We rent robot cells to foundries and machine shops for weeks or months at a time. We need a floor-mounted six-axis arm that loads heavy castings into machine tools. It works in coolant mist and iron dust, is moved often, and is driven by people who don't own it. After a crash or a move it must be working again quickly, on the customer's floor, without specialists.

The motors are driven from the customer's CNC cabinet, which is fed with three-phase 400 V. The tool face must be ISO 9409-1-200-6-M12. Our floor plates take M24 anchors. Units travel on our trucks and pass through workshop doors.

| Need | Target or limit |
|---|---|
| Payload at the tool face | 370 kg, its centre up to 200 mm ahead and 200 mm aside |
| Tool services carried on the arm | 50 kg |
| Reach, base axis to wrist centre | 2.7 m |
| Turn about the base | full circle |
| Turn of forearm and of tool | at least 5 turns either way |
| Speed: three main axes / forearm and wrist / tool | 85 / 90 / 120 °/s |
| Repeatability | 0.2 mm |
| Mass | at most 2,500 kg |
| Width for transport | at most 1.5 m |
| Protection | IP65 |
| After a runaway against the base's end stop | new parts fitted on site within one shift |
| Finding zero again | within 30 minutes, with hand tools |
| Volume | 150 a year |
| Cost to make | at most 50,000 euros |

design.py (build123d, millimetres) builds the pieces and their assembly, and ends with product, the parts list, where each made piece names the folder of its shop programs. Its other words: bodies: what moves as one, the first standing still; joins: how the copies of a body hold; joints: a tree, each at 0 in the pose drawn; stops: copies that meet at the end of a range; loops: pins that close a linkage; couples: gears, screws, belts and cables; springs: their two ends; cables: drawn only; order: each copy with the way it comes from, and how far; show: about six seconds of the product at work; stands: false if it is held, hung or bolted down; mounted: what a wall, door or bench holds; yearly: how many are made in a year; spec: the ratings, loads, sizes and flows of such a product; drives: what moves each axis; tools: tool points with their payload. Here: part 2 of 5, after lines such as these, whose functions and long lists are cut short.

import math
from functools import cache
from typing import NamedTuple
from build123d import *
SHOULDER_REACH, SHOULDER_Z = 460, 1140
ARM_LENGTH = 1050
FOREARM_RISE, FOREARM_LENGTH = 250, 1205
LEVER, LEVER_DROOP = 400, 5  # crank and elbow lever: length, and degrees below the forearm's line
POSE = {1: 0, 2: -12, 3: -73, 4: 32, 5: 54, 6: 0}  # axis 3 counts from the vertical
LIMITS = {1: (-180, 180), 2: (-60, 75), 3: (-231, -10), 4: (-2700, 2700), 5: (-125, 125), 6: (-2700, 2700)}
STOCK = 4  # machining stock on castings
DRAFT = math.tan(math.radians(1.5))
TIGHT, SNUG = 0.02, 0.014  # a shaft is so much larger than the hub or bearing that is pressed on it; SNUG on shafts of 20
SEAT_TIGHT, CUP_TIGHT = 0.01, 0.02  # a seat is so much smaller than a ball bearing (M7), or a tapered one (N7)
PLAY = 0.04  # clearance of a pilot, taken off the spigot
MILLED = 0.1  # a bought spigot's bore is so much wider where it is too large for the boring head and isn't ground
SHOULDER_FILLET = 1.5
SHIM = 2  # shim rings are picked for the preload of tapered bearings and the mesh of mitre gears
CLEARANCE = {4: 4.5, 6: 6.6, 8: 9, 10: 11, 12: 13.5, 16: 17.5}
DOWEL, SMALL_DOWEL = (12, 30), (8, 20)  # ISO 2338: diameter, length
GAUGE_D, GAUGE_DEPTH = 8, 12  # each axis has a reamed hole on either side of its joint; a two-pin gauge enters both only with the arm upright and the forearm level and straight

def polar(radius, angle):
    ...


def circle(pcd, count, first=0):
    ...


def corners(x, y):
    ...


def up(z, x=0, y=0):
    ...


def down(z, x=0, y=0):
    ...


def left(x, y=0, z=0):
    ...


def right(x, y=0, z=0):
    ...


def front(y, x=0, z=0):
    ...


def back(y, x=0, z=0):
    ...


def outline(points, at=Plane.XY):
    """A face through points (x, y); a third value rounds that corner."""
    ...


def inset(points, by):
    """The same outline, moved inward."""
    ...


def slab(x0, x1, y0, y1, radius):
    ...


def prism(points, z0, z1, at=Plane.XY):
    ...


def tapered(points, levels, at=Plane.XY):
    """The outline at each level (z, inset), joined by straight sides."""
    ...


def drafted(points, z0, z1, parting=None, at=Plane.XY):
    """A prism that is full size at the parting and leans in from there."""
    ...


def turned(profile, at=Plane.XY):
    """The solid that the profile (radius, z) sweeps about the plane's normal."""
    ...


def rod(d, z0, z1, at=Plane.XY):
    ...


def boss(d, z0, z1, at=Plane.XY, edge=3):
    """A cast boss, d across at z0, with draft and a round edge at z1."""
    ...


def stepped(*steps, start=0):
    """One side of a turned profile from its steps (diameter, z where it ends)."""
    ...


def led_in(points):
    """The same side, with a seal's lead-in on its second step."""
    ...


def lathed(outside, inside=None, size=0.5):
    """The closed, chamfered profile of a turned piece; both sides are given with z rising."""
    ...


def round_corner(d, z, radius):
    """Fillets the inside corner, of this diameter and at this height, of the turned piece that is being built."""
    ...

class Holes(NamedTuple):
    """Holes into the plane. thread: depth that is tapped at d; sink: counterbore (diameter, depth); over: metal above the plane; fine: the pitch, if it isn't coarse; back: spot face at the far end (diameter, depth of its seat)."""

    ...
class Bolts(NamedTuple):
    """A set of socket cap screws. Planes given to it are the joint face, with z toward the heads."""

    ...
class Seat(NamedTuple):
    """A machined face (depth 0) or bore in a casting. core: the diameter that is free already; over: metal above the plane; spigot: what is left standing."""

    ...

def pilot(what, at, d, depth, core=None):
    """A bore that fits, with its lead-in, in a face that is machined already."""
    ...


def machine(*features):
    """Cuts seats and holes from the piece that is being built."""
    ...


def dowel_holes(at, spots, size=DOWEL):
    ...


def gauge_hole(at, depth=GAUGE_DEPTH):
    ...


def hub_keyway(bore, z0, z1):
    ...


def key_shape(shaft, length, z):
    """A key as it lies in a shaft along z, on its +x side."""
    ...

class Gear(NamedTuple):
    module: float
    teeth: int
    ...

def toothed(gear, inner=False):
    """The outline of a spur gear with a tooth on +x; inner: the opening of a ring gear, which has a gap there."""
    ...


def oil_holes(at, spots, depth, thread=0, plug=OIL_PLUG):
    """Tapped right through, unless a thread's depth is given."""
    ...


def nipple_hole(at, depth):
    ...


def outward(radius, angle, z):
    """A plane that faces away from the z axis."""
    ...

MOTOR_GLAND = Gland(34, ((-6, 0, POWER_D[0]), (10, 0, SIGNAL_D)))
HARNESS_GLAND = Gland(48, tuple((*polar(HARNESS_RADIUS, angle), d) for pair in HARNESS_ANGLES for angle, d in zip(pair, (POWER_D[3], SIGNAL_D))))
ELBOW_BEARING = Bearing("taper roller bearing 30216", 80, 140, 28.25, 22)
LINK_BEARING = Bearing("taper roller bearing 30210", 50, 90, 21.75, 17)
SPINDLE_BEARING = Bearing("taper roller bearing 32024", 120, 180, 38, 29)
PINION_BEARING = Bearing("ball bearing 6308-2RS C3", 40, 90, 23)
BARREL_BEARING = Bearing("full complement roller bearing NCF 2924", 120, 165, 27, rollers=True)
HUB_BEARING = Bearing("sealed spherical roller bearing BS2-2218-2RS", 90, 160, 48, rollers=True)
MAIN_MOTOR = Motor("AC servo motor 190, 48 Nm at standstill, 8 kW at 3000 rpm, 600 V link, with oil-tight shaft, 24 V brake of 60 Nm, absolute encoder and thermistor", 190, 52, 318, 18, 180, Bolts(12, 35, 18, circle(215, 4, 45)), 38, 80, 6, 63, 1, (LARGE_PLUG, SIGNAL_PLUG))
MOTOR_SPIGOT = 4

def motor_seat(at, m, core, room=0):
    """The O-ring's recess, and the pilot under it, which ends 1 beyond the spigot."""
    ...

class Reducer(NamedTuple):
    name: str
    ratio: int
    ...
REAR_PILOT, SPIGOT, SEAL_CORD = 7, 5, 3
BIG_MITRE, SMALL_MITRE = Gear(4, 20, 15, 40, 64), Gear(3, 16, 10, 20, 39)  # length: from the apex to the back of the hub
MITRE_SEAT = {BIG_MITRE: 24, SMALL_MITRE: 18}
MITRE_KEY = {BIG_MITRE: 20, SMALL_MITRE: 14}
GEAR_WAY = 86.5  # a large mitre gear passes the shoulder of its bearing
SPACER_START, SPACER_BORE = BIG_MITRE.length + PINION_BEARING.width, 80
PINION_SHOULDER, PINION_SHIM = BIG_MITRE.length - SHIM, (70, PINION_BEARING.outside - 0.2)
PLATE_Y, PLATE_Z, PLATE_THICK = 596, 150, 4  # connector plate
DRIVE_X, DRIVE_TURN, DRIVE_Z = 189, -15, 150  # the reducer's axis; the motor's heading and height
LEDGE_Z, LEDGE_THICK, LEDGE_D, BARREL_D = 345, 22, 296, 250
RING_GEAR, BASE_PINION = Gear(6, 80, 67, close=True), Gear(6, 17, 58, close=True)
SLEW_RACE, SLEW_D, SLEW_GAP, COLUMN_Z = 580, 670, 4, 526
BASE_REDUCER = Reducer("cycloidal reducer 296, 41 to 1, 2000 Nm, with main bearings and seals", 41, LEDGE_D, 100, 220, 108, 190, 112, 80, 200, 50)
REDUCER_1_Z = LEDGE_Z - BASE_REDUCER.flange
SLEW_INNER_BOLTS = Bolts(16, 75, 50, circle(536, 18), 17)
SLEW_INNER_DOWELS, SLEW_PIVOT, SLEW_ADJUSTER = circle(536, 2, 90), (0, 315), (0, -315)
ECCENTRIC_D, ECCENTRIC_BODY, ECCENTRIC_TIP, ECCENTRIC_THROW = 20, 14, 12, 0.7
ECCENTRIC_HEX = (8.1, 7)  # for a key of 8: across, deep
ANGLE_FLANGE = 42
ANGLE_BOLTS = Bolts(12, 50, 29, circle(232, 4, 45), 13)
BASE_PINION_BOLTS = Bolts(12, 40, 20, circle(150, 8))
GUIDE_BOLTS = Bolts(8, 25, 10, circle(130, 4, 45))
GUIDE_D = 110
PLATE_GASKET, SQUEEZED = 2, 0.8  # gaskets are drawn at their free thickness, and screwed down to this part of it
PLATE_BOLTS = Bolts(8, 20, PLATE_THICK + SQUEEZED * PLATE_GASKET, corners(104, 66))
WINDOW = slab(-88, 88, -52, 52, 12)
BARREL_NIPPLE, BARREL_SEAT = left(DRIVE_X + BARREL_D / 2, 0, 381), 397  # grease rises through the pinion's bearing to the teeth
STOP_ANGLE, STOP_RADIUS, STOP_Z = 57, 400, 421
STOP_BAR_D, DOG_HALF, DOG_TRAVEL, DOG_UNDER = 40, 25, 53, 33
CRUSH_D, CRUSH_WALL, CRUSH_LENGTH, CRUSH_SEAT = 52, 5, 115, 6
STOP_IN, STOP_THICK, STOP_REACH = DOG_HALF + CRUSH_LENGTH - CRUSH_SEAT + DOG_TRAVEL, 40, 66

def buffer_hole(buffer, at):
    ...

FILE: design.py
ECCENTRIC_PROFILE = lathed(stepped((ECCENTRIC_D - PLAY, ECCENTRIC_TIP), start=-ECCENTRIC_BODY))
ECCENTRIC_SEAT = Seat("tip", up(ECCENTRIC_TIP, 0, ECCENTRIC_THROW), ECCENTRIC_D + 4, ECCENTRIC_TIP, over=1, ease=0.5, fit=True, spigot=DOWEL[0] - PLAY)
ECCENTRIC_SOCKET = Holes("socket", down(-ECCENTRIC_BODY), ((0, 0),), 8, ECCENTRIC_HEX[1] + 2)


@cache
def make_eccentric_pin():
    with BuildPart() as pin:
        add(turned(ECCENTRIC_PROFILE))
        machine(ECCENTRIC_SEAT, ECCENTRIC_SOCKET)
        with BuildSketch(up(-ECCENTRIC_BODY)):
            RegularPolygon(ECCENTRIC_HEX[0] / 2, 6, major_radius=False)
        extrude(amount=ECCENTRIC_HEX[1], mode=Mode.SUBTRACT)
    return pin.part


PINION_1_Z = REDUCER_1_Z + BASE_REDUCER.out
PINION_1_TOP = COLUMN_Z - 4 - PINION_1_Z
JOURNAL = (BARREL_SEAT - PINION_1_Z, BARREL_SEAT - PINION_1_Z + BARREL_BEARING.width + 1)  # a roller bearing in the base takes the tooth force off the reducer
PINION_NECK_D = 84
PINION_FILLET = (PINION_NECK_D, JOURNAL[1], 3)  # diameter, height, radius
BASE_PINION_PROFILE = lathed(stepped((176, BASE_PINION_BOLTS.grip), (128, JOURNAL[0]), (BARREL_BEARING.bore + TIGHT, JOURNAL[1]), (PINION_NECK_D, PINION_1_TOP - BASE_PINION.face), (2 * BASE_PINION.tip, PINION_1_TOP)), [(BASE_REDUCER.spigot / 2, 0), (BASE_REDUCER.spigot / 2, SPIGOT + 1), (0, SPIGOT + 1), (0, PINION_1_TOP)], 0.8)
BASE_PINION_HOLES = [BASE_PINION_BOLTS.clear("reducer", up(0))]


def cut_teeth(gear, z):
    """Cuts the gaps into the blank that is being built."""
    extrude(up(z) * (Face(Wire.make_circle(gear.tip + 5)) - toothed(gear)).faces()[0], gear.face, dir=(0, 0, 1), mode=Mode.SUBTRACT)


@cache
def make_base_pinion():
    with BuildPart() as pinion:
        add(turned(BASE_PINION_PROFILE))
        round_corner(*PINION_FILLET)
        cut_teeth(BASE_PINION, PINION_1_TOP - BASE_PINION.face)
        machine(*BASE_PINION_HOLES)
    return pinion.part


# The angle housing has the mitre pair's apex at its origin, the reducer above it and the motor toward +y.
ANGLE_TOP, ANGLE_NECK, ANGLE_PLATE, ANGLE_HALF = REDUCER_1_Z - DRIVE_Z, 265, 24, 97
ANGLE = Pos(DRIVE_X, 0, DRIVE_Z) * Rot(0, 0, DRIVE_TURN)
ANGLE_SEAT_Y, INPUT_SPACER_END = 140, ANGLE_NECK - MOTOR_SPIGOT
OIL_BOSS_X, OIL_BOSS_Z = 128, -8
OIL_POCKET_D, OIL_BOSS_WALL = 44, 20  # the oil bosses are cored from inside, down to an end wall that holds the plug
ANGLE_FILL, ANGLE_DRAIN = left(OIL_BOSS_X, 0, OIL_BOSS_Z), down(-68)
REDUCER_1_FILL = left(LEDGE_D / 2, 0, 88)  # oil is pumped in at the side plug until it stands at this one, over the reducer's upper bearing
GUSSET = [(60, -52), (84, -52, 20), (136, ANGLE_TOP - ANGLE_FLANGE + 2), (60, ANGLE_TOP - ANGLE_FLANGE + 2)]


@cache
def angle_housing_body():
    r = LEDGE_D / 2
    with BuildPart() as body:
        add(turned([(0, -68), (78, -68, 22), (96, ANGLE_TOP - ANGLE_FLANGE, 12), (r - 1, ANGLE_TOP - ANGLE_FLANGE, 5), (r, ANGLE_TOP + STOCK), (0, ANGLE_TOP + STOCK)]))
        add(turned([(0, 0), (62, 0), (62, 128, 10), (83, 146, 12), (83, ANGLE_NECK - 10), (0, ANGLE_NECK - 10)], back(0)))
        add(prism(slab(-ANGLE_HALF, ANGLE_HALF, -ANGLE_HALF, ANGLE_HALF, 14), ANGLE_NECK - ANGLE_PLATE, ANGLE_NECK + STOCK, back(0)))
        add([turned([(0, 0), (40, 0), (36, OIL_BOSS_X, 12), (0, OIL_BOSS_X)], side(0, 0, OIL_BOSS_Z)) for side in (left, right)])  # oil bosses
        add([drafted(GUSSET, -9, 9, 0, Plane(Rot(0, 0, -90) * Plane.XZ.location)), *[drafted(slab(-10, 10, 0, ANGLE_TOP - ANGLE_FLANGE + 2, 2), 0, 122, at=side(0)) for side in (left, right)]])  # gussets
    return body.part


@cache
def angle_housing_room():
    with BuildPart() as room:
        add(turned([(0, -52), (62, -52, 15), (78, ANGLE_TOP - 24, 8), (96, ANGLE_TOP - 14), (96, ANGLE_TOP + 20), (0, ANGLE_TOP + 20)]))
        add(turned([(0, 0), (46, 0), (46, PINION_SHOULDER - 4), (41, PINION_SHOULDER - 4), (41, 130), (64, 160, 10), (64, ANGLE_NECK + 20), (0, ANGLE_NECK + 20)], back(0)))
        add([boss(OIL_POCKET_D, 50, OIL_BOSS_X - OIL_BOSS_WALL, side(0, 0, OIL_BOSS_Z), 8) for side in (left, right)])
        add(ANGLE_BOLTS.pockets(down(ANGLE_TOP), 10))
    return room.part


ANGLE_OVER = [Seat("reducer face", up(ANGLE_TOP), LEDGE_D + 4, core=188), pilot("reducer pilot", up(ANGLE_TOP), BASE_REDUCER.rear_pilot, REAR_PILOT + 1)]
ANGLE_END = [
    Seat("motor face", back(ANGLE_NECK), 272, core=124),
    *motor_seat(back(ANGLE_NECK), MAIN_MOTOR, 124),
    Seat("bearing seat", back(ANGLE_SEAT_Y), PINION_BEARING.seat, ANGLE_SEAT_Y - PINION_SHOULDER, 82, over=0, fit=True),
    Seat("gear way", back(PINION_SHOULDER), GEAR_WAY, 5, 82, over=0, fit=True),
]
ANGLE_SCREW_HOLES = ANGLE_BOLTS.plain("reducer", down(ANGLE_TOP))
ANGLE_HOLES = [
    MAIN_MOTOR.bolts.tapped("motor", back(ANGLE_NECK), ANGLE_PLATE),
    oil_holes(ANGLE_FILL, ((0, 0),), OIL_BOSS_WALL),
    oil_holes(ANGLE_DRAIN, ((0, 0),), 16),
]


@cache
def make_angle_housing():
    with BuildPart() as housing:
        add(angle_housing_body())
        add(angle_housing_room(), mode=Mode.SUBTRACT)
        machine(*ANGLE_OVER, *ANGLE_END, ANGLE_SCREW_HOLES, *ANGLE_HOLES)
    return housing.part


INPUT_END = ANGLE_NECK - MAIN_MOTOR.collar  # z counts from the mitre pair's apex
INPUT_SOCKET = ANGLE_NECK - MAIN_MOTOR.reach - 10
INPUT_PROFILE = lathed(stepped((BIG_MITRE.bore + TIGHT, SPACER_START), (50, INPUT_SOCKET - 15), (60, INPUT_END), start=BIG_MITRE.length - MITRE_SEAT[BIG_MITRE]), [(0, BIG_MITRE.length - MITRE_SEAT[BIG_MITRE]), (0, INPUT_SOCKET), *stepped((MAIN_MOTOR.shaft, INPUT_END), start=INPUT_SOCKET)])


def mitre_key_z(gear):
    return gear.length - MITRE_KEY[gear] / 2 - 0.5


@cache
def make_input_shaft():
    with BuildPart() as shaft:
        add(turned(INPUT_PROFILE))
        add([key_shape(40, MITRE_KEY[BIG_MITRE], mitre_key_z(BIG_MITRE)), hub_keyway(MAIN_MOTOR.shaft, INPUT_SOCKET + 6, INPUT_END)], mode=Mode.SUBTRACT)
    return shaft.part


GUIDE_PROFILE = lathed(stepped((GUIDE_D - 0.1, 0), (150, GUIDE_BOLTS.grip), (GUIDE_D, 110), start=-10), [(46, -10, 3), (46, 110, 3)], 0.8)
GUIDE_HOLES = [GUIDE_BOLTS.clear("base", up(0))]


@cache
def make_cable_guide():
    with BuildPart() as guide:
        add(turned(GUIDE_PROFILE))
        machine(*GUIDE_HOLES)
    return guide.part


DOG = slab(-32, 32, -DOG_UNDER, 61, 4)
DOG_BORE = pilot("bar", up(DOG_HALF - CRUSH_SEAT), STOP_BAR_D + 0.1, 2 * (DOG_HALF - CRUSH_SEAT) + 0.5, 0)._replace(ease=0)
DOG_SEATS = [pilot("tube seat", face(side * DOG_HALF), CRUSH_D - 0.04, CRUSH_SEAT, 0) for side, face in ((1, up), (-1, down))]
CRUSH_PROFILE = lathed(stepped((CRUSH_D, CRUSH_LENGTH)), stepped((CRUSH_D - 2 * CRUSH_WALL, CRUSH_LENGTH)))
STOP_BAR_PROFILE = lathed(stepped((STOP_BAR_D - 0.1, STOP_IN + STOP_THICK), start=-STOP_IN - STOP_THICK), size=1)


@cache
def make_stop_dog():
    with BuildPart() as dog:
        extrude(outline(DOG), DOG_HALF, both=True)
        machine(DOG_BORE, *DOG_SEATS)
    return dog.part


@cache
def make_stop_buffer():
    with BuildPart() as tube:
        add(turned(CRUSH_PROFILE))
    return tube.part


@cache
def make_stop_bar():
    with BuildPart() as bar:
        add(turned(STOP_BAR_PROFILE))
    return bar.part


@cache
def make_buffer(d, height, thread, stud):
    with BuildPart() as buffer:
        add(turned([(0, -stud), (thread / 2, -stud), (thread / 2, 0), (d / 2, 0), (d / 2, height, d / 8), (0, height)]))
    return buffer.part


HOUSING_SPOTS, HOUSING_WINDOW = ((0, 27), (0, -27)), (112, 35)  # bulkhead housings of size 24 B
HOUSING_BOLTS = Bolts(4, 10, 5, tuple((x + u, y + v) for x, y in HOUSING_SPOTS for u, v in corners(65, 17.5)))
PLATE = slab(-116, 116, -78, 78, 10)
PLATE_HOLES = [HOUSING_BOLTS.tapped("connectors", up(PLATE_THICK), PLATE_THICK)]


@cache
def make_connector_plate():
    with BuildPart() as plate:
        with BuildSketch():
            add(outline(PLATE))
            with Locations(*HOUSING_SPOTS):
                RectangleRounded(*HOUSING_WINDOW, 2, mode=Mode.SUBTRACT)
            with Locations(*PLATE_BOLTS.spots):
                Circle(CLEARANCE[8] / 2, mode=Mode.SUBTRACT)
        extrude(amount=PLATE_THICK)
        machine(*PLATE_HOLES)
    return plate.part


@cache
def make_service_cover():
    with BuildPart() as cover:
        with BuildSketch():
            add(outline(PLATE))
            with Locations(*PLATE_BOLTS.spots):
                Circle(CLEARANCE[8] / 2, mode=Mode.SUBTRACT)
        extrude(amount=PLATE_THICK)
    return cover.part


@cache
def make_plate_gasket():
    with BuildPart() as gasket:
        with BuildSketch():
            add(outline(PLATE))
            add(outline(WINDOW), mode=Mode.SUBTRACT)
            with Locations(*PLATE_BOLTS.spots):
                Circle(CLEARANCE[8] / 2, mode=Mode.SUBTRACT)
        extrude(amount=PLATE_GASKET)
    return gasket.part


@cache
def make_connector():
    with BuildPart() as housing:
        add([prism(slab(-71, 71, -23, 23, 4), 0, 5), prism(slab(-59, 59, -20, 20, 5), 5, 28), prism(slab(-53, 53, -16, 16, 2), -22, 0)])
        add(prism(slab(-54, 54, -16, 16, 3), 16, 28), mode=Mode.SUBTRACT)
        for x in (-48, 48):  # locking levers
            add(prism(slab(x - 6, x + 6, -22.5, 22.5, 1), 12, 38))
            add(prism(slab(x - 7, x + 7, -20, 20, 1), 28, 35), mode=Mode.SUBTRACT)
        machine(Holes("plate", up(5), corners(65, 17.5), CLEARANCE[4], 5, through=True))
    return housing.part


# ---------------------------------------------------------------- column and shoulder
SHOULDER = Pos(0, -SHOULDER_REACH, SHOULDER_Z)
CHEEK_IN, CHEEK_OUT, CHEEK_R = 215, 300, 216
COLUMN_WALL, SKIRT_TOP = 18, 590
# Sections of the body: height, front, back, half width, fullness (2 is an ellipse).
COLUMN_ROWS = [(SKIRT_TOP, -333, 333, 333, 2), (635, -348, 328, 330, 2.03), (690, -405, 272, 308, 2.2), (745, -472, 205, 288, 2.5), (800, -535, 135, 274, 2.9), (855, -595, 80, 262, 3.4), (910, -645, 35, 252, 3.9)]
CHEEK_INNER = [(-672, 1120), (-650, 920, 60), (-368, 694, 200), (-120, 620, 100), (175, 700, 20), (5, 830, 250), (-40, 1030, 150), (-300, 1270)]
CHEEK_OUTER = [(-664, 1120), (-620, 945, 200), (-380, 750, 250), (-130, 665, 100), (90, 715, 20), (-20, 840, 250), (-62, 1020, 150), (-306, 1262)]
TROUGH = [(-760, 935), (-600, 935, 20), (-330, 915, 150), (-60, 810, 200), (420, 640), (420, 1500), (-760, 1500)]  # between the cheeks
SHOULDER_REDUCER = Reducer("cycloidal reducer 396, 204 to 1, 7000 Nm, with main bearings and seals", 204, 396, 35, 336, 128, 280, 135, 160, 320, 56)
RING_D, RING_THICK, RING_PAD = 400, 22, 43
RING_BOLTS = Bolts(12, 70, SHOULDER_REDUCER.flange + 10, circle(368, 30), 12)
HUB_BOLTS = Bolts(16, 150, SHOULDER_REDUCER.out - 17, circle(236, 18), 17)
HUB_DOWELS = circle(196, 1)
HUB_X = CHEEK_OUT - SHOULDER_REDUCER.out
FLANGE_PROUD = 0.5  # a reducer's flange stands out of its cheek, so that the motor ring clamps the flange alone
LUG_RISE = 232
# The stop lug is a piece of a bell round the skirt; its finger meets the dog.
STOP_LUG = [(325, 586), (346, 586, 6), (360, 548, 70), (388, 510, 50), (425, 502, 5), (425, 486, 4), (341, 486), (341, 532), (325, 532)]
STOP_LUG_PLAN = [(300, -70), (348, -70, 20), (430, -28), (430, 28), (348, 70, 20), (300, 70)]
STOP_FINGER, FINGER_Z = slab(346, 424, -25, 25, 5), 458
FLOOR_Z, FLOOR_THICK, FLOOR_SEAL = 538, 14, (GUIDE_D, 140, 12)  # a floor and a seal on the cable guide close the ring gear's room
GLAND_Y, GLAND_Z, GLAND_X = -135, 692, 318
STRAP_BOLT = Bolts(8, 16, 4, ((0, -112),))
GLAND_BOLTS = MOTOR_GLAND.bolts(STRAP_BOLT.grip)
COLUMN_GLAND = up(882, 62, -190)  # the wrist motors' cables leave here for the arm
MARK_BOLTS = Bolts(6, 25, 14, ((0, 20), (0, -20)), 6)
COLUMN_MARK = left(300, 196, 604)
RATING_PLATE, RATING_AT = slab(-31, 31, -22, 22, 2), outward(SLEW_D / 2 + 1, -4, 562)
RATING_BOLTS = Bolts(4, 10, 2, ((-25, 0), (25, 0)))
# The arm meets a buffer just past each end of its range: diameter, height, thread, its length
ARM_BUFFER = (80, 60, 12, 37)
ARM_BUFFER_SEATS = [Plane(SHOULDER * Rot(lean, 0, 0) * face(y, 118, z).location) for lean, face, y, z in ((LIMITS[2][1] + 1, back, -144 - ARM_BUFFER[1], 132), (LIMITS[2][0] - 1, front, 186 + ARM_BUFFER[1], 220))]
CORBEL = [(-43, 0, 4), (110, 0), (110, -135), (-43, -36, 15)]


def section(z, y0, y1, half, power):
    """A level cut through the column; both halves lean in from the parting, x = 0."""
    edges = []
    for side in (1, -1):
        angles = [math.pi * k / 12 for k in range(13)]
        radii = [(abs(math.cos(a)) ** power + abs(math.sin(a)) ** power) ** (-1 / power) for a in angles]
        points = [Vector(side * half * r * math.sin(a), (y0 + y1) / 2 - (y1 - y0) / 2 * r * math.cos(a), z) for a, r in zip(angles, radii)]
        edges.append(Edge.make_spline(points, [Vector(side, DRAFT, 0) * half * 0.26, Vector(-side, DRAFT, 0) * half * 0.26], parameters=list(range(13)), scale=False))
    return Wire(edges)


def cheek_plane(side, x):
    return (left if side > 0 else right)(side * x, -SHOULDER_REACH, SHOULDER_Z)


@cache
def column_body():
    with BuildPart() as body:
        add(Solid.make_loft([section(*row) for row in COLUMN_ROWS]))
        add(prism(TROUGH, -400, 400, left(0)), mode=Mode.SUBTRACT)
        add(turned([(0, COLUMN_Z - STOCK), (SLEW_D / 2, COLUMN_Z - STOCK), (SLEW_D / 2, SKIRT_TOP - 1), (SLEW_D / 2 - 1, SKIRT_TOP), (0, SKIRT_TOP)]))
        for side in (1, -1):
            add(Solid.make_loft([outline(points, left(side * x)).outer_wire() for points, x in ((CHEEK_INNER, CHEEK_IN + 4), (CHEEK_OUTER, CHEEK_OUT - 3))], ruled=True))
            add(turned([(0, CHEEK_IN), (CHEEK_R - 1, CHEEK_IN), (CHEEK_R + 3, CHEEK_IN + 3), (CHEEK_R, CHEEK_OUT + STOCK), (0, CHEEK_OUT + STOCK)], cheek_plane(side, 0)))
            add(drafted([(-660, 1190, 6), (-560, 1190, 6), (-560, 1310, 6), (-660, 1310, 8)], *sorted((side * (CHEEK_IN + 8), side * (CHEEK_OUT - 28))), 0, left(0)))  # clamping pads
        add(drafted([(-662, 884, 6), (-560, 884, 6), (-560, 935, 6), (-662, 935, 6)], -246, 246, 0, left(0)))  # the tie between the cheeks
        add([boss(90, -44, 0, ARM_BUFFER_SEATS[0]), prism(CORBEL, -43, 43, Plane(ARM_BUFFER_SEATS[1].location * Plane.XZ.location))])
        add(prism(inset(RATING_PLATE, -2), -8, 0, RATING_AT))
        with BuildPart():
            toward_lug = Plane.XY.rotated((0, 0, STOP_ANGLE + 180))
            add(turned(STOP_LUG))
            add(prism(STOP_LUG_PLAN, 480, 600, toward_lug), mode=Mode.INTERSECT)
            add(prism(STOP_FINGER, FINGER_Z, 495, toward_lug))
        add(prism(HARNESS_GLAND.face(3), -42, 0, COLUMN_GLAND))
        add(drafted(slab(-19, 19, -36, 36, 6), -60, 0, -60, COLUMN_MARK))
        for side in (1, -1):
            add(drafted([(GLAND_Y + u, GLAND_Z + v, 6) for u, v in ((-46, 33), (-46, -33), (-20, -33), (-20, -134), (20, -134), (20, -33), (46, -33), (46, 33))], *sorted((side * 270, side * GLAND_X)), 0, left(0)))
    return body.part


CRANK_WAY = [(-634, 960), (-590, 892), (-700, 892), (-520, 690, 60), (-400, 655, 200), (-200, 725, 300), (-42, 760), (26, 960)]  # room for the crank and the rear link
CRANK_WAY_X, BULKHEAD = (-200, -8), 12  # a bulkhead shuts this way off from the cables, and what falls in runs out at the front
# The hollow leans forward in three stages: heights, front and back at the foot, half width, corner radius, lean
COLUMN_HOLLOW = [(628, 715, -316, 300, 280, 275, 70), (715, 800, -400, 208, 255, 225, 100), (800, 892, -505, 105, 234, 180, 94)]
CHEEK_ROOT = [(-505, 892), (-372, 780, 200), (-150, 722, 30), (-45, 740, 20), (-56, 820), (-250, 892)]
CHEEK_HOLLOW = [(-400, 1000), (-400, 870), (-300, 850), (-54, 770), (-50, 850, 200), (-84, 1008, 130), (-215, 1138, 10), (-300, 1100)]
FLANGE_CORE = SHOULDER_REDUCER.flange_d - 2 * STOCK
RIB, RIB_LEVELS, RIB_PLACES = 14, (715, 775, 835), (-400, -320)


@cache
def column_room():
    with BuildPart() as room:
        add(rod(SLEW_D - 52, COLUMN_Z + 48, COLUMN_HOLLOW[0][0]))
        add([Solid.extrude(outline(slab(-half, half, y0, y1, r), up(z0)), (0, -lean, z1 - z0)) for z0, z1, y0, y1, half, r, lean in COLUMN_HOLLOW])
        add(prism(CHEEK_ROOT, -CHEEK_OUT + 23, CHEEK_OUT - 23, left(0)))
        add(prism(inset(TROUGH, -COLUMN_WALL), -400, 400, left(0)), mode=Mode.SUBTRACT)
        top = FLOOR_Z + FLOOR_THICK
        add(turned([(0, 500), (245, 500), (245, FLOOR_Z, 6), (90, FLOOR_Z), (86, FLOOR_Z - STOCK), (62, FLOOR_Z - STOCK), (62, top + 6), (86, top + 6), (92, top), (245, top, 8), (245, COLUMN_Z + 60), (0, COLUMN_Z + 60)]))
        with BuildPart(mode=Mode.SUBTRACT):
            add(prism(inset(CRANK_WAY[2:], -BULKHEAD), -400, CRANK_WAY_X[1] + BULKHEAD, left(0)))
            add(prism(CRANK_WAY, -410, CRANK_WAY_X[1], left(0)), mode=Mode.SUBTRACT)
        add(prism(CRANK_WAY, *CRANK_WAY_X, left(0)))
        with BuildPart():
            add([prism(CHEEK_HOLLOW, side * (CHEEK_IN + 22), side * (CHEEK_OUT - 23), left(0)) for side in (1, -1)])
            add(rod(2 * CHEEK_R - 4, -CHEEK_OUT, CHEEK_OUT, cheek_plane(1, 0)), mode=Mode.SUBTRACT)
        ribs = [Solid.make_box(130, 480, RIB, Plane((CRANK_WAY_X[0] - 132, -660, z))) for z in RIB_LEVELS]  # they stiffen the wall beside the crank's way
        add(ribs + [Solid.make_box(130, RIB, 340, Plane((CRANK_WAY_X[0] - 132, y, 660))) for y in RIB_PLACES], mode=Mode.SUBTRACT)
        add(rod(HARNESS_GLAND.way, -100, 40, COLUMN_GLAND))
        for side in (1, -1):
            bore = stepped((SHOULDER_REDUCER.body_d - 2 * STOCK, CHEEK_OUT - SHOULDER_REDUCER.flange + STOCK), (FLANGE_CORE, CHEEK_OUT + 30), start=CHEEK_IN - 10)
            add(turned([(0, CHEEK_IN - 10), *bore, (0, CHEEK_OUT + 30)], cheek_plane(side, 0)))
            add(rod(MOTOR_GLAND.way, 240, 330, (left if side > 0 else right)(0, GLAND_Y, GLAND_Z)))
    return room.part


COLUMN_UNDER = [Seat("slewing ring face", down(COLUMN_Z), SLEW_D + 8, core=484), Seat("seal face", down(FLOOR_Z - 1), 178, core=120), pilot("seal seat", down(FLOOR_Z - 1), FLOOR_SEAL[1] - SEAT_TIGHT, FLOOR_SEAL[2], 120)]

COLUMN_SIDES = {
    side: [
        Seat("ring face", cheek_plane(side, CHEEK_OUT - FLANGE_PROUD), 2 * CHEEK_R + 6, core=FLANGE_CORE - 2),
        Seat("flange face", cheek_plane(side, CHEEK_OUT - SHOULDER_REDUCER.flange), FLANGE_CORE - 1, core=324),
        Seat("flange recess", cheek_plane(side, CHEEK_OUT - FLANGE_PROUD), SHOULDER_REDUCER.flange_d + 1, SHOULDER_REDUCER.flange - FLANGE_PROUD, FLANGE_CORE - 1, over=0),
        pilot("reducer seat", cheek_plane(side, CHEEK_OUT - SHOULDER_REDUCER.flange), SHOULDER_REDUCER.body_d + MILLED, CHEEK_OUT - CHEEK_IN - SHOULDER_REDUCER.flange + 2),
    ]
    for side in (1, -1)
}
GLANDS = {1: left(GLAND_X, GLAND_Y, GLAND_Z), -1: right(-GLAND_X, GLAND_Y, GLAND_Z)}
COLUMN_HOLES = [
    SLEW_INNER_BOLTS.tapped("slewing ring", down(COLUMN_Z)),
    dowel_holes(down(COLUMN_Z), SLEW_INNER_DOWELS),
    *[RING_BOLTS.tapped("ring", cheek_plane(side, CHEEK_OUT - SHOULDER_REDUCER.flange)) for side in (1, -1)],
    *[GLAND_BOLTS.tapped("gland", GLANDS[side]) for side in (1, -1)],
    *[STRAP_BOLT.tapped("strap", GLANDS[side]) for side in (1, -1)],
    MARK_BOLTS.tapped("zero mark", COLUMN_MARK),
    HARNESS_GLAND.bolts().tapped("gland", COLUMN_GLAND),
    *[buffer_hole(ARM_BUFFER, seat) for seat in ARM_BUFFER_SEATS],
    RATING_BOLTS.tapped("rating plate", RATING_AT),
    dowel_holes(COLUMN_MARK, ((0, 0),), SMALL_DOWEL),
    *[gauge_hole(front(-SHOULDER_REACH - CHEEK_R - 1, side * (CHEEK_OUT - 60), SHOULDER_Z)) for side in (1, -1)],
]


@cache
def make_column():
    with BuildPart() as column:
        add(column_body())
        add(column_room(), mode=Mode.SUBTRACT)
        machine(*COLUMN_UNDER, *COLUMN_SIDES[1], *COLUMN_SIDES[-1], *COLUMN_HOLES)
    return column.part


@cache
def make_rating_plate():
    with BuildPart() as plate:
        with BuildSketch():
            add(outline(RATING_PLATE))
            with Locations(*RATING_BOLTS.spots):
                Circle(CLEARANCE[4] / 2, mode=Mode.SUBTRACT)
        extrude(amount=RATING_BOLTS.grip)
    return plate.part


PIVOT_D, PIVOT_SPIGOT, PIVOT_EYE = 30, 5, 30  # the hardened sleeve that carries the balancer's yoke
PIVOT_BOLT = Bolts(16, 60, PIVOT_SPIGOT + PIVOT_EYE + 8, ((0, 0),))
PIVOT_PROFILE = lathed(stepped((PIVOT_D - PLAY, PIVOT_SPIGOT + PIVOT_EYE + 2), (44, PIVOT_BOLT.grip)), stepped((CLEARANCE[16], PIVOT_BOLT.grip)))


@cache
def make_pivot_sleeve():
    with BuildPart() as sleeve:
        add(turned(PIVOT_PROFILE))
    return sleeve.part


# The motor ring lies on z = 0, with its lug toward +y.
LUG_TOP = RING_THICK + 2
RING_PLUGS = ((0, 116), (0, -140))


@cache
def motor_ring_body():
    r = RING_D / 2
    with BuildPart() as body:
        add(turned([(0, -STOCK), (r, -STOCK), (r - 1, RING_THICK, 3), (168, RING_THICK, 10), (112, RING_PAD - 3), (0, RING_PAD - 3)]))
        add(drafted([(-62, 186), (62, 186), (0, LUG_RISE + 42, 29)], -STOCK, RING_THICK - 1))
        add(boss(51, -STOCK, LUG_TOP + STOCK, up(0, 0, LUG_RISE), 2))
        add(drafted([(-100, -100, 10), (-14, -100, 6), (-14, -156, 8), (14, -156, 8), (14, -100, 6), (100, -100, 10), (100, 100, 4), (112, 100, 3), (100, 132, 10), (-100, 132, 10), (-112, 100, 3), (-100, 100, 4)], 15, RING_PAD + STOCK))
    return body.part


@cache
def motor_ring_room():
    return turned([(0, -24), (152, -24), (150, 4, 3), (104, 4, 5), (92, 12, 5), (42, 14), (42, RING_PAD + 20), (0, RING_PAD + 20)])


RING_UNDER = [Seat("joint face", down(0), RING_D + 4, core=296), Seat("lug back", down(0, 0, LUG_RISE - 12), 140), pilot("reducer pilot", down(0), SHOULDER_REDUCER.rear_pilot, REAR_PILOT + 1, 180)]
RING_OVER = [Seat("motor face", up(RING_PAD), 336, core=76), *motor_seat(up(RING_PAD), MAIN_MOTOR, 76), Seat("lug face", up(LUG_TOP, 0, LUG_RISE), 54), pilot("pivot", up(LUG_TOP, 0, LUG_RISE), PIVOT_D, PIVOT_SPIGOT, 0)]
RING_TOOLING = [Holes("oil ways", up(RING_PAD + STOCK), circle(140, 6), 9, RING_PAD - 3, through=True), Holes("jacking", up(RING_THICK), circle(368, 3, 30), 9, RING_THICK + STOCK, through=True)]
RING_HOLES = [
    RING_BOLTS.clear("column", up(-SHOULDER_REDUCER.flange), SHOULDER_REDUCER.flange, over=2),
    MAIN_MOTOR.bolts.tapped("motor", up(RING_PAD)),
    PIVOT_BOLT.tapped("pivot", up(LUG_TOP - PIVOT_SPIGOT, 0, LUG_RISE), LUG_TOP - PIVOT_SPIGOT),
    oil_holes(up(RING_PAD), RING_PLUGS, RING_PAD - 3),
    Holes("dress pack", up(RING_PAD), ((-72, 116), (-36, 116), (36, 116), (72, 116)), 8, 20, 16),
]


@cache
def make_motor_ring():
    with BuildPart() as ring:
        add(motor_ring_body())
        add(motor_ring_room(), mode=Mode.SUBTRACT)
        machine(*RING_UNDER, *RING_OVER, *RING_TOOLING, *RING_HOLES)
    return ring.part


STRAP = [(-40, 24, 4), (-40, -24, 4), (-13, -24, 4), (-13, -126, 12), (13, -126, 12), (13, -24, 4), (40, -24, 4), (40, 24, 4)]
STRAP_THICK = STRAP_BOLT.grip


@cache
def make_gland_strap():
    with BuildPart() as strap:
        with BuildSketch():
            add(outline(STRAP))
            Circle(MOTOR_GLAND.way / 2, mode=Mode.SUBTRACT)
            with Locations(*GLAND_BOLTS.spots):
                Circle(CLEARANCE[6] / 2, mode=Mode.SUBTRACT)
            with Locations(*STRAP_BOLT.spots):
                Circle(CLEARANCE[8] / 2, mode=Mode.SUBTRACT)
        extrude(amount=STRAP_THICK)
    return strap.part


# ---------------------------------------------------------------- lower arm: axis 2 is its x, axis 3 lies above
ARM = SHOULDER * Rot(POSE[2], 0, 0)
ARM_HALF, ARM_HEAD_HALF, ARM_HEAD_R, ARM_FOOT_R = 160, 124, 97, 160
ARM_PARTING, ARM_WALL, ARM_RECESS = 100, 16, 9
# Sections: height, front, back on the left, back on the right, which makes room for the crank and the link.
ARM_ROWS = [(0, -138, 148, 98), (150, -146, 182, 98), (300, -156, 184, 98), (450, -160, 156, 98), (600, -152, 128, 97), (750, -132, 108, 94), (900, -112, 99, 91), (1050, -94, 93, 86)]
ARM_GLAND = Plane((52, 112, 835), (1, 0, 0), (0, 1, 0))  # the cables' way out
ARM_PANEL = [(-118, 255, 10), (-62, 255, 20), (60, 400, 30), (50, 590, 400), (32, 812, 25), (-92, 826, 10), (-122, 600, 600), (-130, 440, 600)]
# The arm's right leg stands on a bearing on the crank, so that both reducers share the pull of link and balancer.
LEG_X, LEG_R = (-108, -58), 114
LEG = [(-100, -54), (84, -76), (92, 175), (-140, 175), (-138, 70)]
CRANK_RELIEF = [(20, 140), (112, 222), (112, 60)]  # room for the root of the crank
RELIEF_X = LEG_X[0] + 2  # the cast floor beside the crank lies behind the leg's machined face
ARM_NIPPLE = back(100, 0, ARM_LENGTH - 38)
# The rear link meets a buffer on the arm's back just past either end of the elbow's range
LINK_BUFFER = (63, 25, 10, 28)
LINK_BUFFER_SEATS = [back(99, -70, 215), back(123, -70, 800)]


def arm_loft(wall=0):
    wires = []
    for z, y0, y1, y2 in ARM_ROWS:
        x, side = ARM_HALF - (wall + ARM_RECESS if wall else 0), lambda x: abs(x - ARM_PARTING) * DRAFT
        y0, y1, y2, r = y0 + wall, y1 - wall, y2 - wall, 12 if wall else 24
        wires.append(outline([(ARM_PARTING, y0), (x, y0 + side(x), r), (x, y1 - side(x), r), (ARM_PARTING, y1), (-8, y2), (-x, y2 - 5, r), (-x, y0 + side(-x), r)], up(z)).outer_wire())
    return Solid.make_loft(wires)


@cache
def arm_body():
    with BuildPart() as body:
        add(arm_loft())
        for side in (1, -1):
            add(prism([(side * (ARM_HALF + 10), 770), (side * (ARM_HEAD_HALF - 2), 935, 60), (side * (ARM_HEAD_HALF - 2), 1100), (side * 200, 1100)], -200, 200, Plane.XZ), mode=Mode.SUBTRACT)
            add(tapered(ARM_PANEL, [(side * (ARM_HALF + 3), -3), (side * (ARM_HALF - ARM_RECESS), 6)], left(0)), mode=Mode.SUBTRACT)
        add(prism(HARNESS_GLAND.face(2), -24, 0, ARM_GLAND))
        head = ARM_HEAD_HALF + STOCK
        add(turned([(0, -head), (ARM_HEAD_R + 1 - (head + ARM_PARTING) * DRAFT, -head, 3), (ARM_HEAD_R + 1, ARM_PARTING), (ARM_HEAD_R, head, 3), (0, head)], left(0, 0, ARM_LENGTH)))
        add(prism([(-200, -10), (200, -10), (200, 84), (-200, 84)], -200, 70, left(0)), mode=Mode.SUBTRACT)
        add(turned([(0, 70), (ARM_FOOT_R - 1, 70, 8), (ARM_FOOT_R, ARM_PARTING), (ARM_FOOT_R - 2, HUB_X + STOCK, 3), (0, HUB_X + STOCK)], left(0)))
        add([turned([(0, LEG_X[0] - 2), (LEG_R - 1, LEG_X[0] - 2, 3), (LEG_R, LEG_X[1], 4), (0, LEG_X[1])], left(0)), prism(LEG, LEG_X[0] + 2, LEG_X[1] - 2, left(0))])
        add([boss(70, -34, 0, seat) for seat in LINK_BUFFER_SEATS] + [boss(24, -20, 0, ARM_NIPPLE)])
    return body.part


@cache
def arm_room():
    with BuildPart() as room:
        add(arm_loft(ARM_WALL))
        add([rod(2 * ARM_FOOT_R + 24, -200, 200, left(0)), prism([(-200, 1100), (-200, 760), (-140, 760), (-98, 915, 20), (98, 915, 20), (140, 760), (200, 760), (200, 1100)], -200, 200, Plane.XZ), Solid.make_box(400, 400, 100, Plane((-200, -200, -20)))], mode=Mode.SUBTRACT)
        add([*[boss(72, -45, 0, seat) for seat in LINK_BUFFER_SEATS], prism(inset(CRANK_RELIEF, -ARM_WALL), -200, RELIEF_X + ARM_WALL, left(0))], mode=Mode.SUBTRACT)
        add(prism(CRANK_RELIEF, -200, RELIEF_X, left(0)))
        add(turned([(0, -200), (150, -200), (150, RELIEF_X, 3), (LEG_R + 1, RELIEF_X), (LEG_R - 1, LEG_X[0] - 3), (HUB_BEARING.outside / 2 - STOCK, LEG_X[0] - 3), (HUB_BEARING.outside / 2 - STOCK, LEG_X[1]), (156, LEG_X[1], 12), (156, 69, 12), (134, 69), (132, 120, 10), (0, 120)], left(0)))  # round the crank's hub
        add(prism(slab(-36, 66, -75, 60, 25), 100, 230))
        add(rod(HARNESS_GLAND.way, -60, 38, ARM_GLAND))
        add(prism(slab(-92, 92, -72, 68, 20), 890, ARM_LENGTH - 84))
        add(turned([(0, -140), (66, -140), (66, -84), (58, -80), (58, 80), (66, 84), (66, 140), (0, 140)], left(0, 0, ARM_LENGTH)))
    return room.part


ELBOW_SEAT = 44  # from the head's face to the bearing's shoulder
ARM_SIDES = {
    side: [Seat("head face", at, 2 * ARM_HEAD_R + 6, core=128), pilot("bearing seat", at, ELBOW_BEARING.seat, ELBOW_SEAT, 116)]
    for side, at in ((1, left(ARM_HEAD_HALF, 0, ARM_LENGTH)), (-1, right(-ARM_HEAD_HALF, 0, ARM_LENGTH)))
}
ARM_FOOT = [Seat("reducer face", left(HUB_X), 2 * ARM_FOOT_R + 2), pilot("reducer pilot", left(HUB_X), SHOULDER_REDUCER.spigot, SPIGOT + 1, 0)]
ARM_LEG = [Seat("leg face", right(LEG_X[0]), 2 * LEG_R + 2, core=148, over=3), pilot("hub bearing seat", right(LEG_X[0]), HUB_BEARING.outside, LEG_X[1] - LEG_X[0] + 1)]
ARM_HOLES = [
    HUB_BOLTS.tapped("reducer", left(HUB_X), HUB_X - 119),
    dowel_holes(left(HUB_X), HUB_DOWELS),
    HARNESS_GLAND.bolts().tapped("gland", ARM_GLAND),
    *[buffer_hole(LINK_BUFFER, seat) for seat in LINK_BUFFER_SEATS],
    nipple_hole(ARM_NIPPLE, 60),
    gauge_hole(front(-ARM_FOOT_R, ARM_PARTING)),
]


@cache
def make_lower_arm():
    with BuildPart() as arm:
        add(arm_body())
        add(arm_room(), mode=Mode.SUBTRACT)
        machine(*ARM_FOOT, *ARM_LEG, *ARM_SIDES[1], *ARM_SIDES[-1], *ARM_HOLES)
    return arm.part


# ---------------------------------------------------------------- crank and rear link: each along its x, with z toward the robot's right
LEVER_THICK, CRANK_R, EYE_R, CRANK_PARTING = 53, 143, 58, -20
LINK_GAP, LINK_WIDTH, LINK_SHOULDER = 4, 76, 8
PIN_D, PIN_FLANGE_D = 70, 112
PIN_BOLTS = Bolts(10, 35, 14, circle(92, 6))
PIN_CAP_BOLT = Bolts(16, 45, 14, ((0, 0),))
CAP_PILOT_D, CAP_PILOT_DEPTH, CAP_SPIGOT = 30, 6, 5  # a link's outer seal runs on the pin cap, which a spigot centres
LINK_SEAL_WIDTH, ELBOW_SEAL_WIDTH = 10, 12  # the pivots' seals have their lips outward, and let spent grease pass
CRANK_LEVER = [(95, -100), (165, 0, 60), (228, -8, 100), (312, -54, 100), (LEVER, -54), (LEVER, 55), (105, 212, 110), (-75, 118)]  # bowed to pass behind the arm
CRANK_RIB = [(124, 54, 9), (212, 30, 60), (262, 6, 30), (326, 24, 9), (338, 82, 9), (150, 186, 110), (66, 140, 9), (62, 116, 9), (100, 92, 60)]
CRANK_STUB = (-HUB_X - LEG_X[0] - 1, -HUB_X - LEG_X[0] - 1 - HUB_BEARING.width)  # its shoulder and its end
HUB_CAP_D = 110


@cache
def crank_body():
    with BuildPart() as body:
        add([boss(2 * r, CRANK_PARTING, z, up(0, x), edge) for r, x, low in ((CRANK_R, 0, -LEVER_THICK), (EYE_R, LEVER, 1 - LEVER_THICK)) for z, edge in ((STOCK, 2), (low, 4))])
        add([drafted(CRANK_LEVER, -LEVER_THICK + 1, -1, CRANK_PARTING), tapered(CRANK_RIB, [(2 - LEVER_THICK, 0), (-LEVER_THICK - 32, 7)])])
        add([boss(HUB_CAP_D + 2, -LEVER_THICK + 1, CRANK_STUB[0] - 3), boss(HUB_BEARING.bore + 2 * STOCK + 1, CRANK_STUB[0], CRANK_STUB[1] - STOCK)])
    return body.part


@cache
def crank_room():
    return turned([(0, 24), (45, 24), (46, STOCK), (30, 1 - LEVER_THICK, 10), (0, 1 - LEVER_THICK)])


CRANK_OVER = [Seat("reducer face", up(0), 2 * CRANK_R + 4), pilot("reducer pilot", up(0), SHOULDER_REDUCER.spigot, SPIGOT + 1, 0), Seat("pin face", up(0, LEVER), 2 * EYE_R + 4), pilot("pin seat", up(0, LEVER), PIN_D, LEVER_THICK - 0.5, 0)]
CRANK_UNDER = [Seat("stub end", down(CRANK_STUB[1]), HUB_CAP_D), Seat("stub", down(CRANK_STUB[1]), HUB_CAP_D + 22, HUB_BEARING.width, ease=0.8, fit=True, spigot=HUB_BEARING.bore + TIGHT, over=1)]
CRANK_TOOLING = [  # the mill holds it here, and by the hole that is then tapped for the cap
    Holes("tooling", up(-1), ((305, -20), (305, 58)), 9, LEVER_THICK + 32, through=True),
    Holes("tooling", up(1 - LEVER_THICK), ((0, 0),), 9, STOCK + 1 - LEVER_THICK - CRANK_STUB[1], through=True),
]
CRANK_HOLES = [
    HUB_BOLTS.tapped("reducer", up(0), LEVER_THICK),
    dowel_holes(up(0), HUB_DOWELS),
    PIN_BOLTS.tapped("pin", up(0, LEVER)),
    PIN_CAP_BOLT.tapped("cap", down(CRANK_STUB[1]), 1 - LEVER_THICK - CRANK_STUB[1]),
    gauge_hole(outward(CRANK_R, 180 - LEVER_DROOP, CRANK_PARTING), 10),
]


@cache
def make_crank():
    with BuildPart() as crank:
        add(crank_body())
        add(crank_room(), mode=Mode.SUBTRACT)
        machine(*CRANK_OVER, *CRANK_UNDER, *CRANK_TOOLING, *CRANK_HOLES)
    return crank.part


LINK_OUTLINE = [(0, -44), (ARM_LENGTH, -44), (ARM_LENGTH, 44), (420, 104, 900), (0, 50)]
LINK_POCKETS = ([(90, -24, 8), (300, -24, 8), (420, 76, 8), (90, 40, 8)], [(332, -24, 6), (800, -24, 6), (690, 56, 8), (450, 74, 8)], [(832, -24, 6), (965, -24, 8), (965, 31, 8), (728, 52, 6)])


@cache
def link_body():
    half = LINK_WIDTH / 2 + STOCK
    with BuildPart() as body:
        add(tapered(LINK_OUTLINE, [(-32, 5), (-27, 0.8), (0, 0), (27, 0.8), (32, 5)]))
        for x in (0, ARM_LENGTH):
            add(turned([(0, -half), (EYE_R - 1, -half, 2), (EYE_R + 0.2, 0), (EYE_R - 1, half, 2), (0, half)], up(0, x)))
            add(turned([(0, -50), (41.5, -50), (40, -LINK_SHOULDER), (39.7, 0), (40, LINK_SHOULDER), (41.5, 50), (0, 50)], up(0, x)), mode=Mode.SUBTRACT)
        add([tapered(pocket, [(side * 34, 0), (side * 9, 4)]) for pocket in LINK_POCKETS for side in (1, -1)], mode=Mode.SUBTRACT)
    return body.part


LINK_SIDES = {
    side: [s for x in (0, ARM_LENGTH) for s in (Seat("eye face", at(side * LINK_WIDTH / 2, x), 2 * EYE_R + 2, core=78), pilot("bearing seat", at(side * LINK_WIDTH / 2, x), LINK_BEARING.seat, (LINK_WIDTH - LINK_SHOULDER) / 2, 78))]
    for side, at in ((1, up), (-1, down))
}
LINK_TOOLING = [Holes("tooling", up(9), ((150, 5), (560, 15), (900, 5)), 9, 18, through=True)]  # the mill holds it here
LINK_NIPPLES = [back(EYE_R + 0.2, x) for x in (0, ARM_LENGTH)]
LINK_HOLES = [nipple_hole(at, 20) for at in LINK_NIPPLES]


@cache
def make_rear_link():
    with BuildPart() as link:
        add(link_body())
        machine(*LINK_SIDES[1], *LINK_SIDES[-1], *LINK_TOOLING, *LINK_HOLES)
    return link.part


LINK_MID = -LEVER_THICK - LINK_GAP - LINK_WIDTH / 2  # along a pin, from the lever's outer face
LINK_SPAN = LINK_SHOULDER / 2 + LINK_BEARING.width
PIN_END = LINK_MID - LINK_SPAN - SHIM  # the shim lies under the cap
PIN_OUTSIDE = led_in(stepped((LINK_BEARING.bore + TIGHT, LINK_MID + LINK_SPAN), (PIN_D - 0.02, 0), (PIN_FLANGE_D, PIN_BOLTS.grip), start=PIN_END))
PIN_PROFILE = lathed(PIN_OUTSIDE, stepped((CAP_PILOT_D, PIN_END + CAP_PILOT_DEPTH), (0, PIN_BOLTS.grip), start=PIN_END), size=1)
PIN_FILLET = (LINK_BEARING.bore + TIGHT, LINK_MID + LINK_SPAN, SHOULDER_FILLET)
PIN_HOLES = [PIN_BOLTS.clear("lever", up(0)), PIN_CAP_BOLT.tapped("cap", down(PIN_END))]
PIN_CAP_D = PIN_D - 0.02


def cap_profile(d, spigot=0):
    outside = stepped((CAP_PILOT_D - PLAY, 0), start=-spigot) * bool(spigot) + stepped((d, PIN_CAP_BOLT.grip))
    return lathed(outside, stepped((CLEARANCE[16], PIN_CAP_BOLT.grip), start=-spigot), 1)


@cache
def make_link_pin():
    with BuildPart() as pin:
        add(turned(PIN_PROFILE))
        round_corner(*PIN_FILLET)
        machine(*PIN_HOLES)
    return pin.part


@cache
def make_cap(d, spigot=0):
    with BuildPart() as cap:
        add(turned(cap_profile(d, spigot)))
    return cap.part


# ---------------------------------------------------------------- elbow housing: axis 3 is its x, the forearm points to -y
PITCH_UP = POSE[3] + 90
ELBOW = ARM * Pos(0, 0, ARM_LENGTH) * Rot(-POSE[2] - PITCH_UP, 0, 0)
LEVER_END = polar(LEVER, -LEVER_DROOP)
FORK_IN, FORK_OUT, FORK_R = 130, 205, 106
NOSE_Y, NOSE_R, STEP_Y, CONE_R, DRUM_R, DRUM_Y, DRUM_WALL = -115, 117, 145, 165, 190, 335, 22
COVER_THICK = 20
ROLL_WHEEL, ROLL_PINION = Gear(5, 54, 48, close=True), Gear(5, 27, 52, close=True)
SHAFT_WHEEL, MOTOR_PINION = Gear(3, 54, 16), Gear(3, 27, 20, 24, 44)
BARREL_ANGLE, MOTOR_ANGLES = 146, (-10, -100)  # round the forearm's axis, from +x toward +z
BARREL = polar(ROLL_WHEEL.r + ROLL_PINION.r, BARREL_ANGLE)
WRIST_MOTORS = [polar(SHAFT_WHEEL.r + MOTOR_PINION.r, angle) for angle in MOTOR_ANGLES]
BARREL_Y, BARREL_R, BARREL_RIM = 140, 98, 119
FRONT_SEAT_Y, REAR_SEAT_Y = -58, 160  # the spindle bearings' shoulders
TRUNNION_D, TRUNNION_FLANGE_D = 110, 200
TRUNNION_BOLTS = Bolts(12, 30, 8, circle(164, 12, 15), 12)
COVER_BOLTS = Bolts(8, 30, 12, tuple(polar(179, a) for a in (200, 224, 288, 312, 24, 48, 72, 96)), 8)
# The axis 4 reducer and its motor sit off centre on an adapter. Turned in its slots, it sets the pinion 0.2 nearer to its wheel or further off
ADAPTER_D, ADAPTER_SPIGOT, ADAPTER_FLANGE, ADAPTER_THROW, ADAPTER_SWING = 235, 198, 12, 1.5, 8
ADAPTER_THICK, ADAPTER_PCD = COVER_THICK + ADAPTER_FLANGE, 217
ADAPTER_OFFSET = polar(ADAPTER_THROW, 90 - BARREL_ANGLE)  # as seen from behind
ADAPTER_SPOTS = circle(ADAPTER_PCD, 12, 90 - BARREL_ANGLE)
ADAPTER_AT = (ADAPTER_OFFSET[0] - BARREL[0], ADAPTER_OFFSET[1] + BARREL[1])
BARREL_BOLTS, ADAPTER_BOLTS = Bolts(8, 50, ADAPTER_THICK, ADAPTER_SPOTS[:7]), Bolts(8, 30, ADAPTER_FLANGE, ADAPTER_SPOTS[7:])  # into the housing; into the cover
COVER_DOWELS = (polar(179, 212), polar(179, 60))  # a dowel and a diamond pin
TRAY_Z, TRAY_X = 449, 55
TRAY_BOLTS = Bolts(8, 16, 5, corners(35, 40))
TRAY_AT = up(TRAY_Z, TRAY_X, 255)
MARK_AT = left(138, -82, FOREARM_RISE)
FOREARM_AXIS = back(0, 0, FOREARM_RISE)
BARREL_AXIS = back(0, BARREL[0], FOREARM_RISE + BARREL[1])


def from_back(spots):
    """Spots (x, z) about the forearm's axis, as a plane that faces +y has them."""
    return tuple((-x, z) for x, z in spots)


# The fork rises from the pivots and leans in to the cone. Sections: height, front, back, half width in front and behind.
FORK_ROWS = [(0, -FORK_R + 1, FORK_R - 1, FORK_OUT - 3, FORK_OUT - 3), (100, -113, 128, FORK_OUT - 3, FORK_OUT - 3), (FOREARM_RISE + 10, -108, 146, 104, 156)]
FORK_POCKET = [(50, -84, 92, 172, 172), (94, -88, 103, 172, 172), (230, -84, 118, 94, 136)]


def fork_loft(rows):
    return Solid.make_loft([outline([(-a, y0, 14), (a, y0, 14), (b, y1, 14), (-b, y1, 14)], up(z)).outer_wire() for z, y0, y1, a, b in rows], ruled=True)


def elbow_shell():
    return turned([(0, NOSE_Y - STOCK), (NOSE_R, NOSE_Y - STOCK), (NOSE_R, -92, 60), (CONE_R, STEP_Y, 8), (DRUM_R, STEP_Y + 10, 10), (DRUM_R, DRUM_Y + STOCK), (0, DRUM_Y + STOCK)], FOREARM_AXIS)


@cache
def elbow_body():
    with BuildPart() as body:
        add(fork_loft(FORK_ROWS))
        add(fork_loft(FORK_POCKET), mode=Mode.SUBTRACT)
        add(turned([(0, -FORK_OUT - STOCK), (FORK_R, -FORK_OUT - STOCK, 5), (FORK_R, FORK_OUT + STOCK, 5), (0, FORK_OUT + STOCK)], left(0)))
        add(prism([(-160, -130), (170, -130), (170, 40), (60, 108, 80), (-70, 108, 60), (-100, 86), (-160, 86)], -FORK_IN, FORK_IN, left(0)), mode=Mode.SUBTRACT)
        add(elbow_shell())
        add(turned([(0, BARREL_Y), (BARREL_R, BARREL_Y + 3, 14), (BARREL_R, 270, 15), (BARREL_RIM, 292, 15), (BARREL_RIM, DRUM_Y + STOCK), (0, DRUM_Y + STOCK)], BARREL_AXIS))
        y, z = LEVER_END
        add(tapered([(165, 175), (165, 66, 60), (y - 30, z - 46), (y + 42, z + 30), (318, 95, 40), (318, 175)], [(-HUB_X + 3, 4), (-HUB_X + 7, 0), (-HUB_X + LEVER_THICK - 6, 0), (-HUB_X + LEVER_THICK - 2, 4)], left(0)))
        add(turned([(0, -HUB_X - STOCK), (EYE_R, -HUB_X - STOCK, 2), (EYE_R, -HUB_X + LEVER_THICK, 3), (0, -HUB_X + LEVER_THICK)], left(0, y, z)))
        add(drafted(slab(-52, 52, -58, 58, 10), -58, 0, -58, TRAY_AT))  # pad for 50 kg of tool services
        add(prism(slab(-16, 16, -34, 34, 6), -40, 0, MARK_AT))
    return body.part


@cache
def elbow_room():
    seat = SPINDLE_BEARING.outside / 2 - STOCK
    with BuildPart() as room:
        add(turned([(0, NOSE_Y - 20), (seat, NOSE_Y - 20), (seat, FRONT_SEAT_Y - STOCK), (78, FRONT_SEAT_Y - STOCK), (78, -42), (108, -36, 8), (141, 130, 12), (78, 136), (78, REAR_SEAT_Y + STOCK), (seat, REAR_SEAT_Y + STOCK), (seat, 192), (112, 192, 4), (116, 172, 6), (DRUM_R - DRUM_WALL, 176, 10), (DRUM_R - DRUM_WALL, DRUM_Y + 20), (0, DRUM_Y + 20)], FOREARM_AXIS))
        add(turned([(0, 162), (60, 162, 4), (60, 178), (84, 186, 6), (84, 284, 5), (98, 300, 5), (98, DRUM_Y + 20), (0, DRUM_Y + 20)], BARREL_AXIS))
        add(rod(TRUNNION_D - 2 * STOCK, -FORK_OUT - 20, FORK_OUT + 20, left(0)))
    return room.part


ELBOW_SIDES = {side: [Seat("trunnion face", at, 2 * FORK_R + 2, core=98), pilot("trunnion seat", at, TRUNNION_D, FORK_OUT - FORK_IN + 1)] for side, at in ((1, left(FORK_OUT)), (-1, right(-FORK_OUT)))}
ELBOW_LEVER = right(-HUB_X, *LEVER_END)
ELBOW_SIDES[-1] += [Seat("pin face", ELBOW_LEVER, 2 * EYE_R + 2), pilot("pin seat", ELBOW_LEVER, PIN_D, LEVER_THICK + 0.5, 0)]
ELBOW_NOSE = [
    Seat("nose face", front(NOSE_Y, 0, FOREARM_RISE), 2 * NOSE_R + 4, core=168),
    pilot("bearing seat", front(NOSE_Y, 0, FOREARM_RISE), SPINDLE_BEARING.seat, FRONT_SEAT_Y - NOSE_Y, 152),
]
ELBOW_BACK = [
    Seat("cover face", FOREARM_AXIS.offset(DRUM_Y), 2 * DRUM_R + 4, core=330),
    Seat("cover face", BARREL_AXIS.offset(DRUM_Y), 2 * BARREL_RIM + 4, core=192),
    Seat("bearing boss", FOREARM_AXIS.offset(190), 226, core=168),
    pilot("bearing seat", FOREARM_AXIS.offset(190), SPINDLE_BEARING.seat, 190 - REAR_SEAT_Y, 152),
]
ELBOW_HOLES = [
    *[TRUNNION_BOLTS.tapped("trunnion", at) for at in (left(FORK_OUT), right(-FORK_OUT))],
    PIN_BOLTS.tapped("link pin", ELBOW_LEVER),
    COVER_BOLTS._replace(spots=from_back(COVER_BOLTS.spots)).tapped("cover", FOREARM_AXIS.offset(DRUM_Y)),
    dowel_holes(FOREARM_AXIS.offset(DRUM_Y), from_back(COVER_DOWELS)),
    TRAY_BOLTS.tapped("tray", TRAY_AT),
    MARK_BOLTS.tapped("zero mark", MARK_AT),
    dowel_holes(MARK_AT, ((0, 0),), SMALL_DOWEL),
    BARREL_BOLTS.tapped("adapter", back(DRUM_Y, -ADAPTER_AT[0], FOREARM_RISE + ADAPTER_AT[1])),
]


@cache
def make_elbow_housing():
    with BuildPart() as housing:
        add(elbow_body())
        add(elbow_room(), mode=Mode.SUBTRACT)
        machine(*ELBOW_SIDES[1], *ELBOW_SIDES[-1], *ELBOW_NOSE, *ELBOW_BACK, *ELBOW_HOLES)
    return housing.part


# A trunnion has z = 0 on the fork's outer face. The right one is longer, and carries the balancer.
BALANCER_X, BALANCER_THICK = -340, 116
STUB_D = 50
TRUNNION_TIP = ARM_HEAD_HALF - ELBOW_SEAT - FORK_OUT
TRUNNION_SHOULDER = TRUNNION_TIP + ELBOW_BEARING.width + SHIM
# It slides into a cone that lies behind its seal, so that shims can be tried; at the last fitting, retaining compound keeps the cone from creeping
TRUNNION_STEPS = [(ELBOW_BEARING.bore - 0.03, TRUNNION_SHOULDER), (TRUNNION_D - 0.02, 0), (TRUNNION_FLANGE_D, 20), (112, 34)]
STUB_START, STUB_END = -BALANCER_X - BALANCER_THICK / 2 - FORK_OUT - 0.5, -BALANCER_X + BALANCER_THICK / 2 - FORK_OUT + 0.5
STUB_INSIDE = stepped((0, STUB_END - CAP_PILOT_DEPTH), (CAP_PILOT_D, STUB_END), start=TRUNNION_TIP)
TRUNNION_PROFILES = {
    "left": lathed(led_in(stepped(*TRUNNION_STEPS, (76, 62), (STUB_D, 118), (36, 134), start=TRUNNION_TIP)), size=1),
    "right": lathed(led_in(stepped(*TRUNNION_STEPS, (76, STUB_START), (STUB_D - 0.06, STUB_END), start=TRUNNION_TIP)), STUB_INSIDE, size=1),
}
TRUNNION_HOLES = {"left": [TRUNNION_BOLTS.clear("fork", up(0)), Holes("jacking", up(34), circle(94, 4, 20), 10, 22, 18)], "right": [TRUNNION_BOLTS.clear("fork", up(0)), PIN_CAP_BOLT.tapped("cap", up(STUB_END))]}


@cache
def make_trunnion(side):
    with BuildPart() as trunnion:
        add(turned(TRUNNION_PROFILES[side]))
        machine(*TRUNNION_HOLES[side])
    return trunnion.part


MARK = slab(-14, 14, -30, 30, 5)
MARK_HOLES = [MARK_BOLTS.clear("housing", up(0)), Holes("gauge and dowel", up(MARK_BOLTS.grip + MARK_BOLTS.sink), ((0, 0),), GAUGE_D, MARK_BOLTS.grip + MARK_BOLTS.sink, through=True, reamed=True)]


@cache
def make_zero_mark():
    with BuildPart() as mark:
        extrude(outline(MARK), MARK_BOLTS.grip + MARK_BOLTS.sink)
        machine(*MARK_HOLES)
    return mark.part
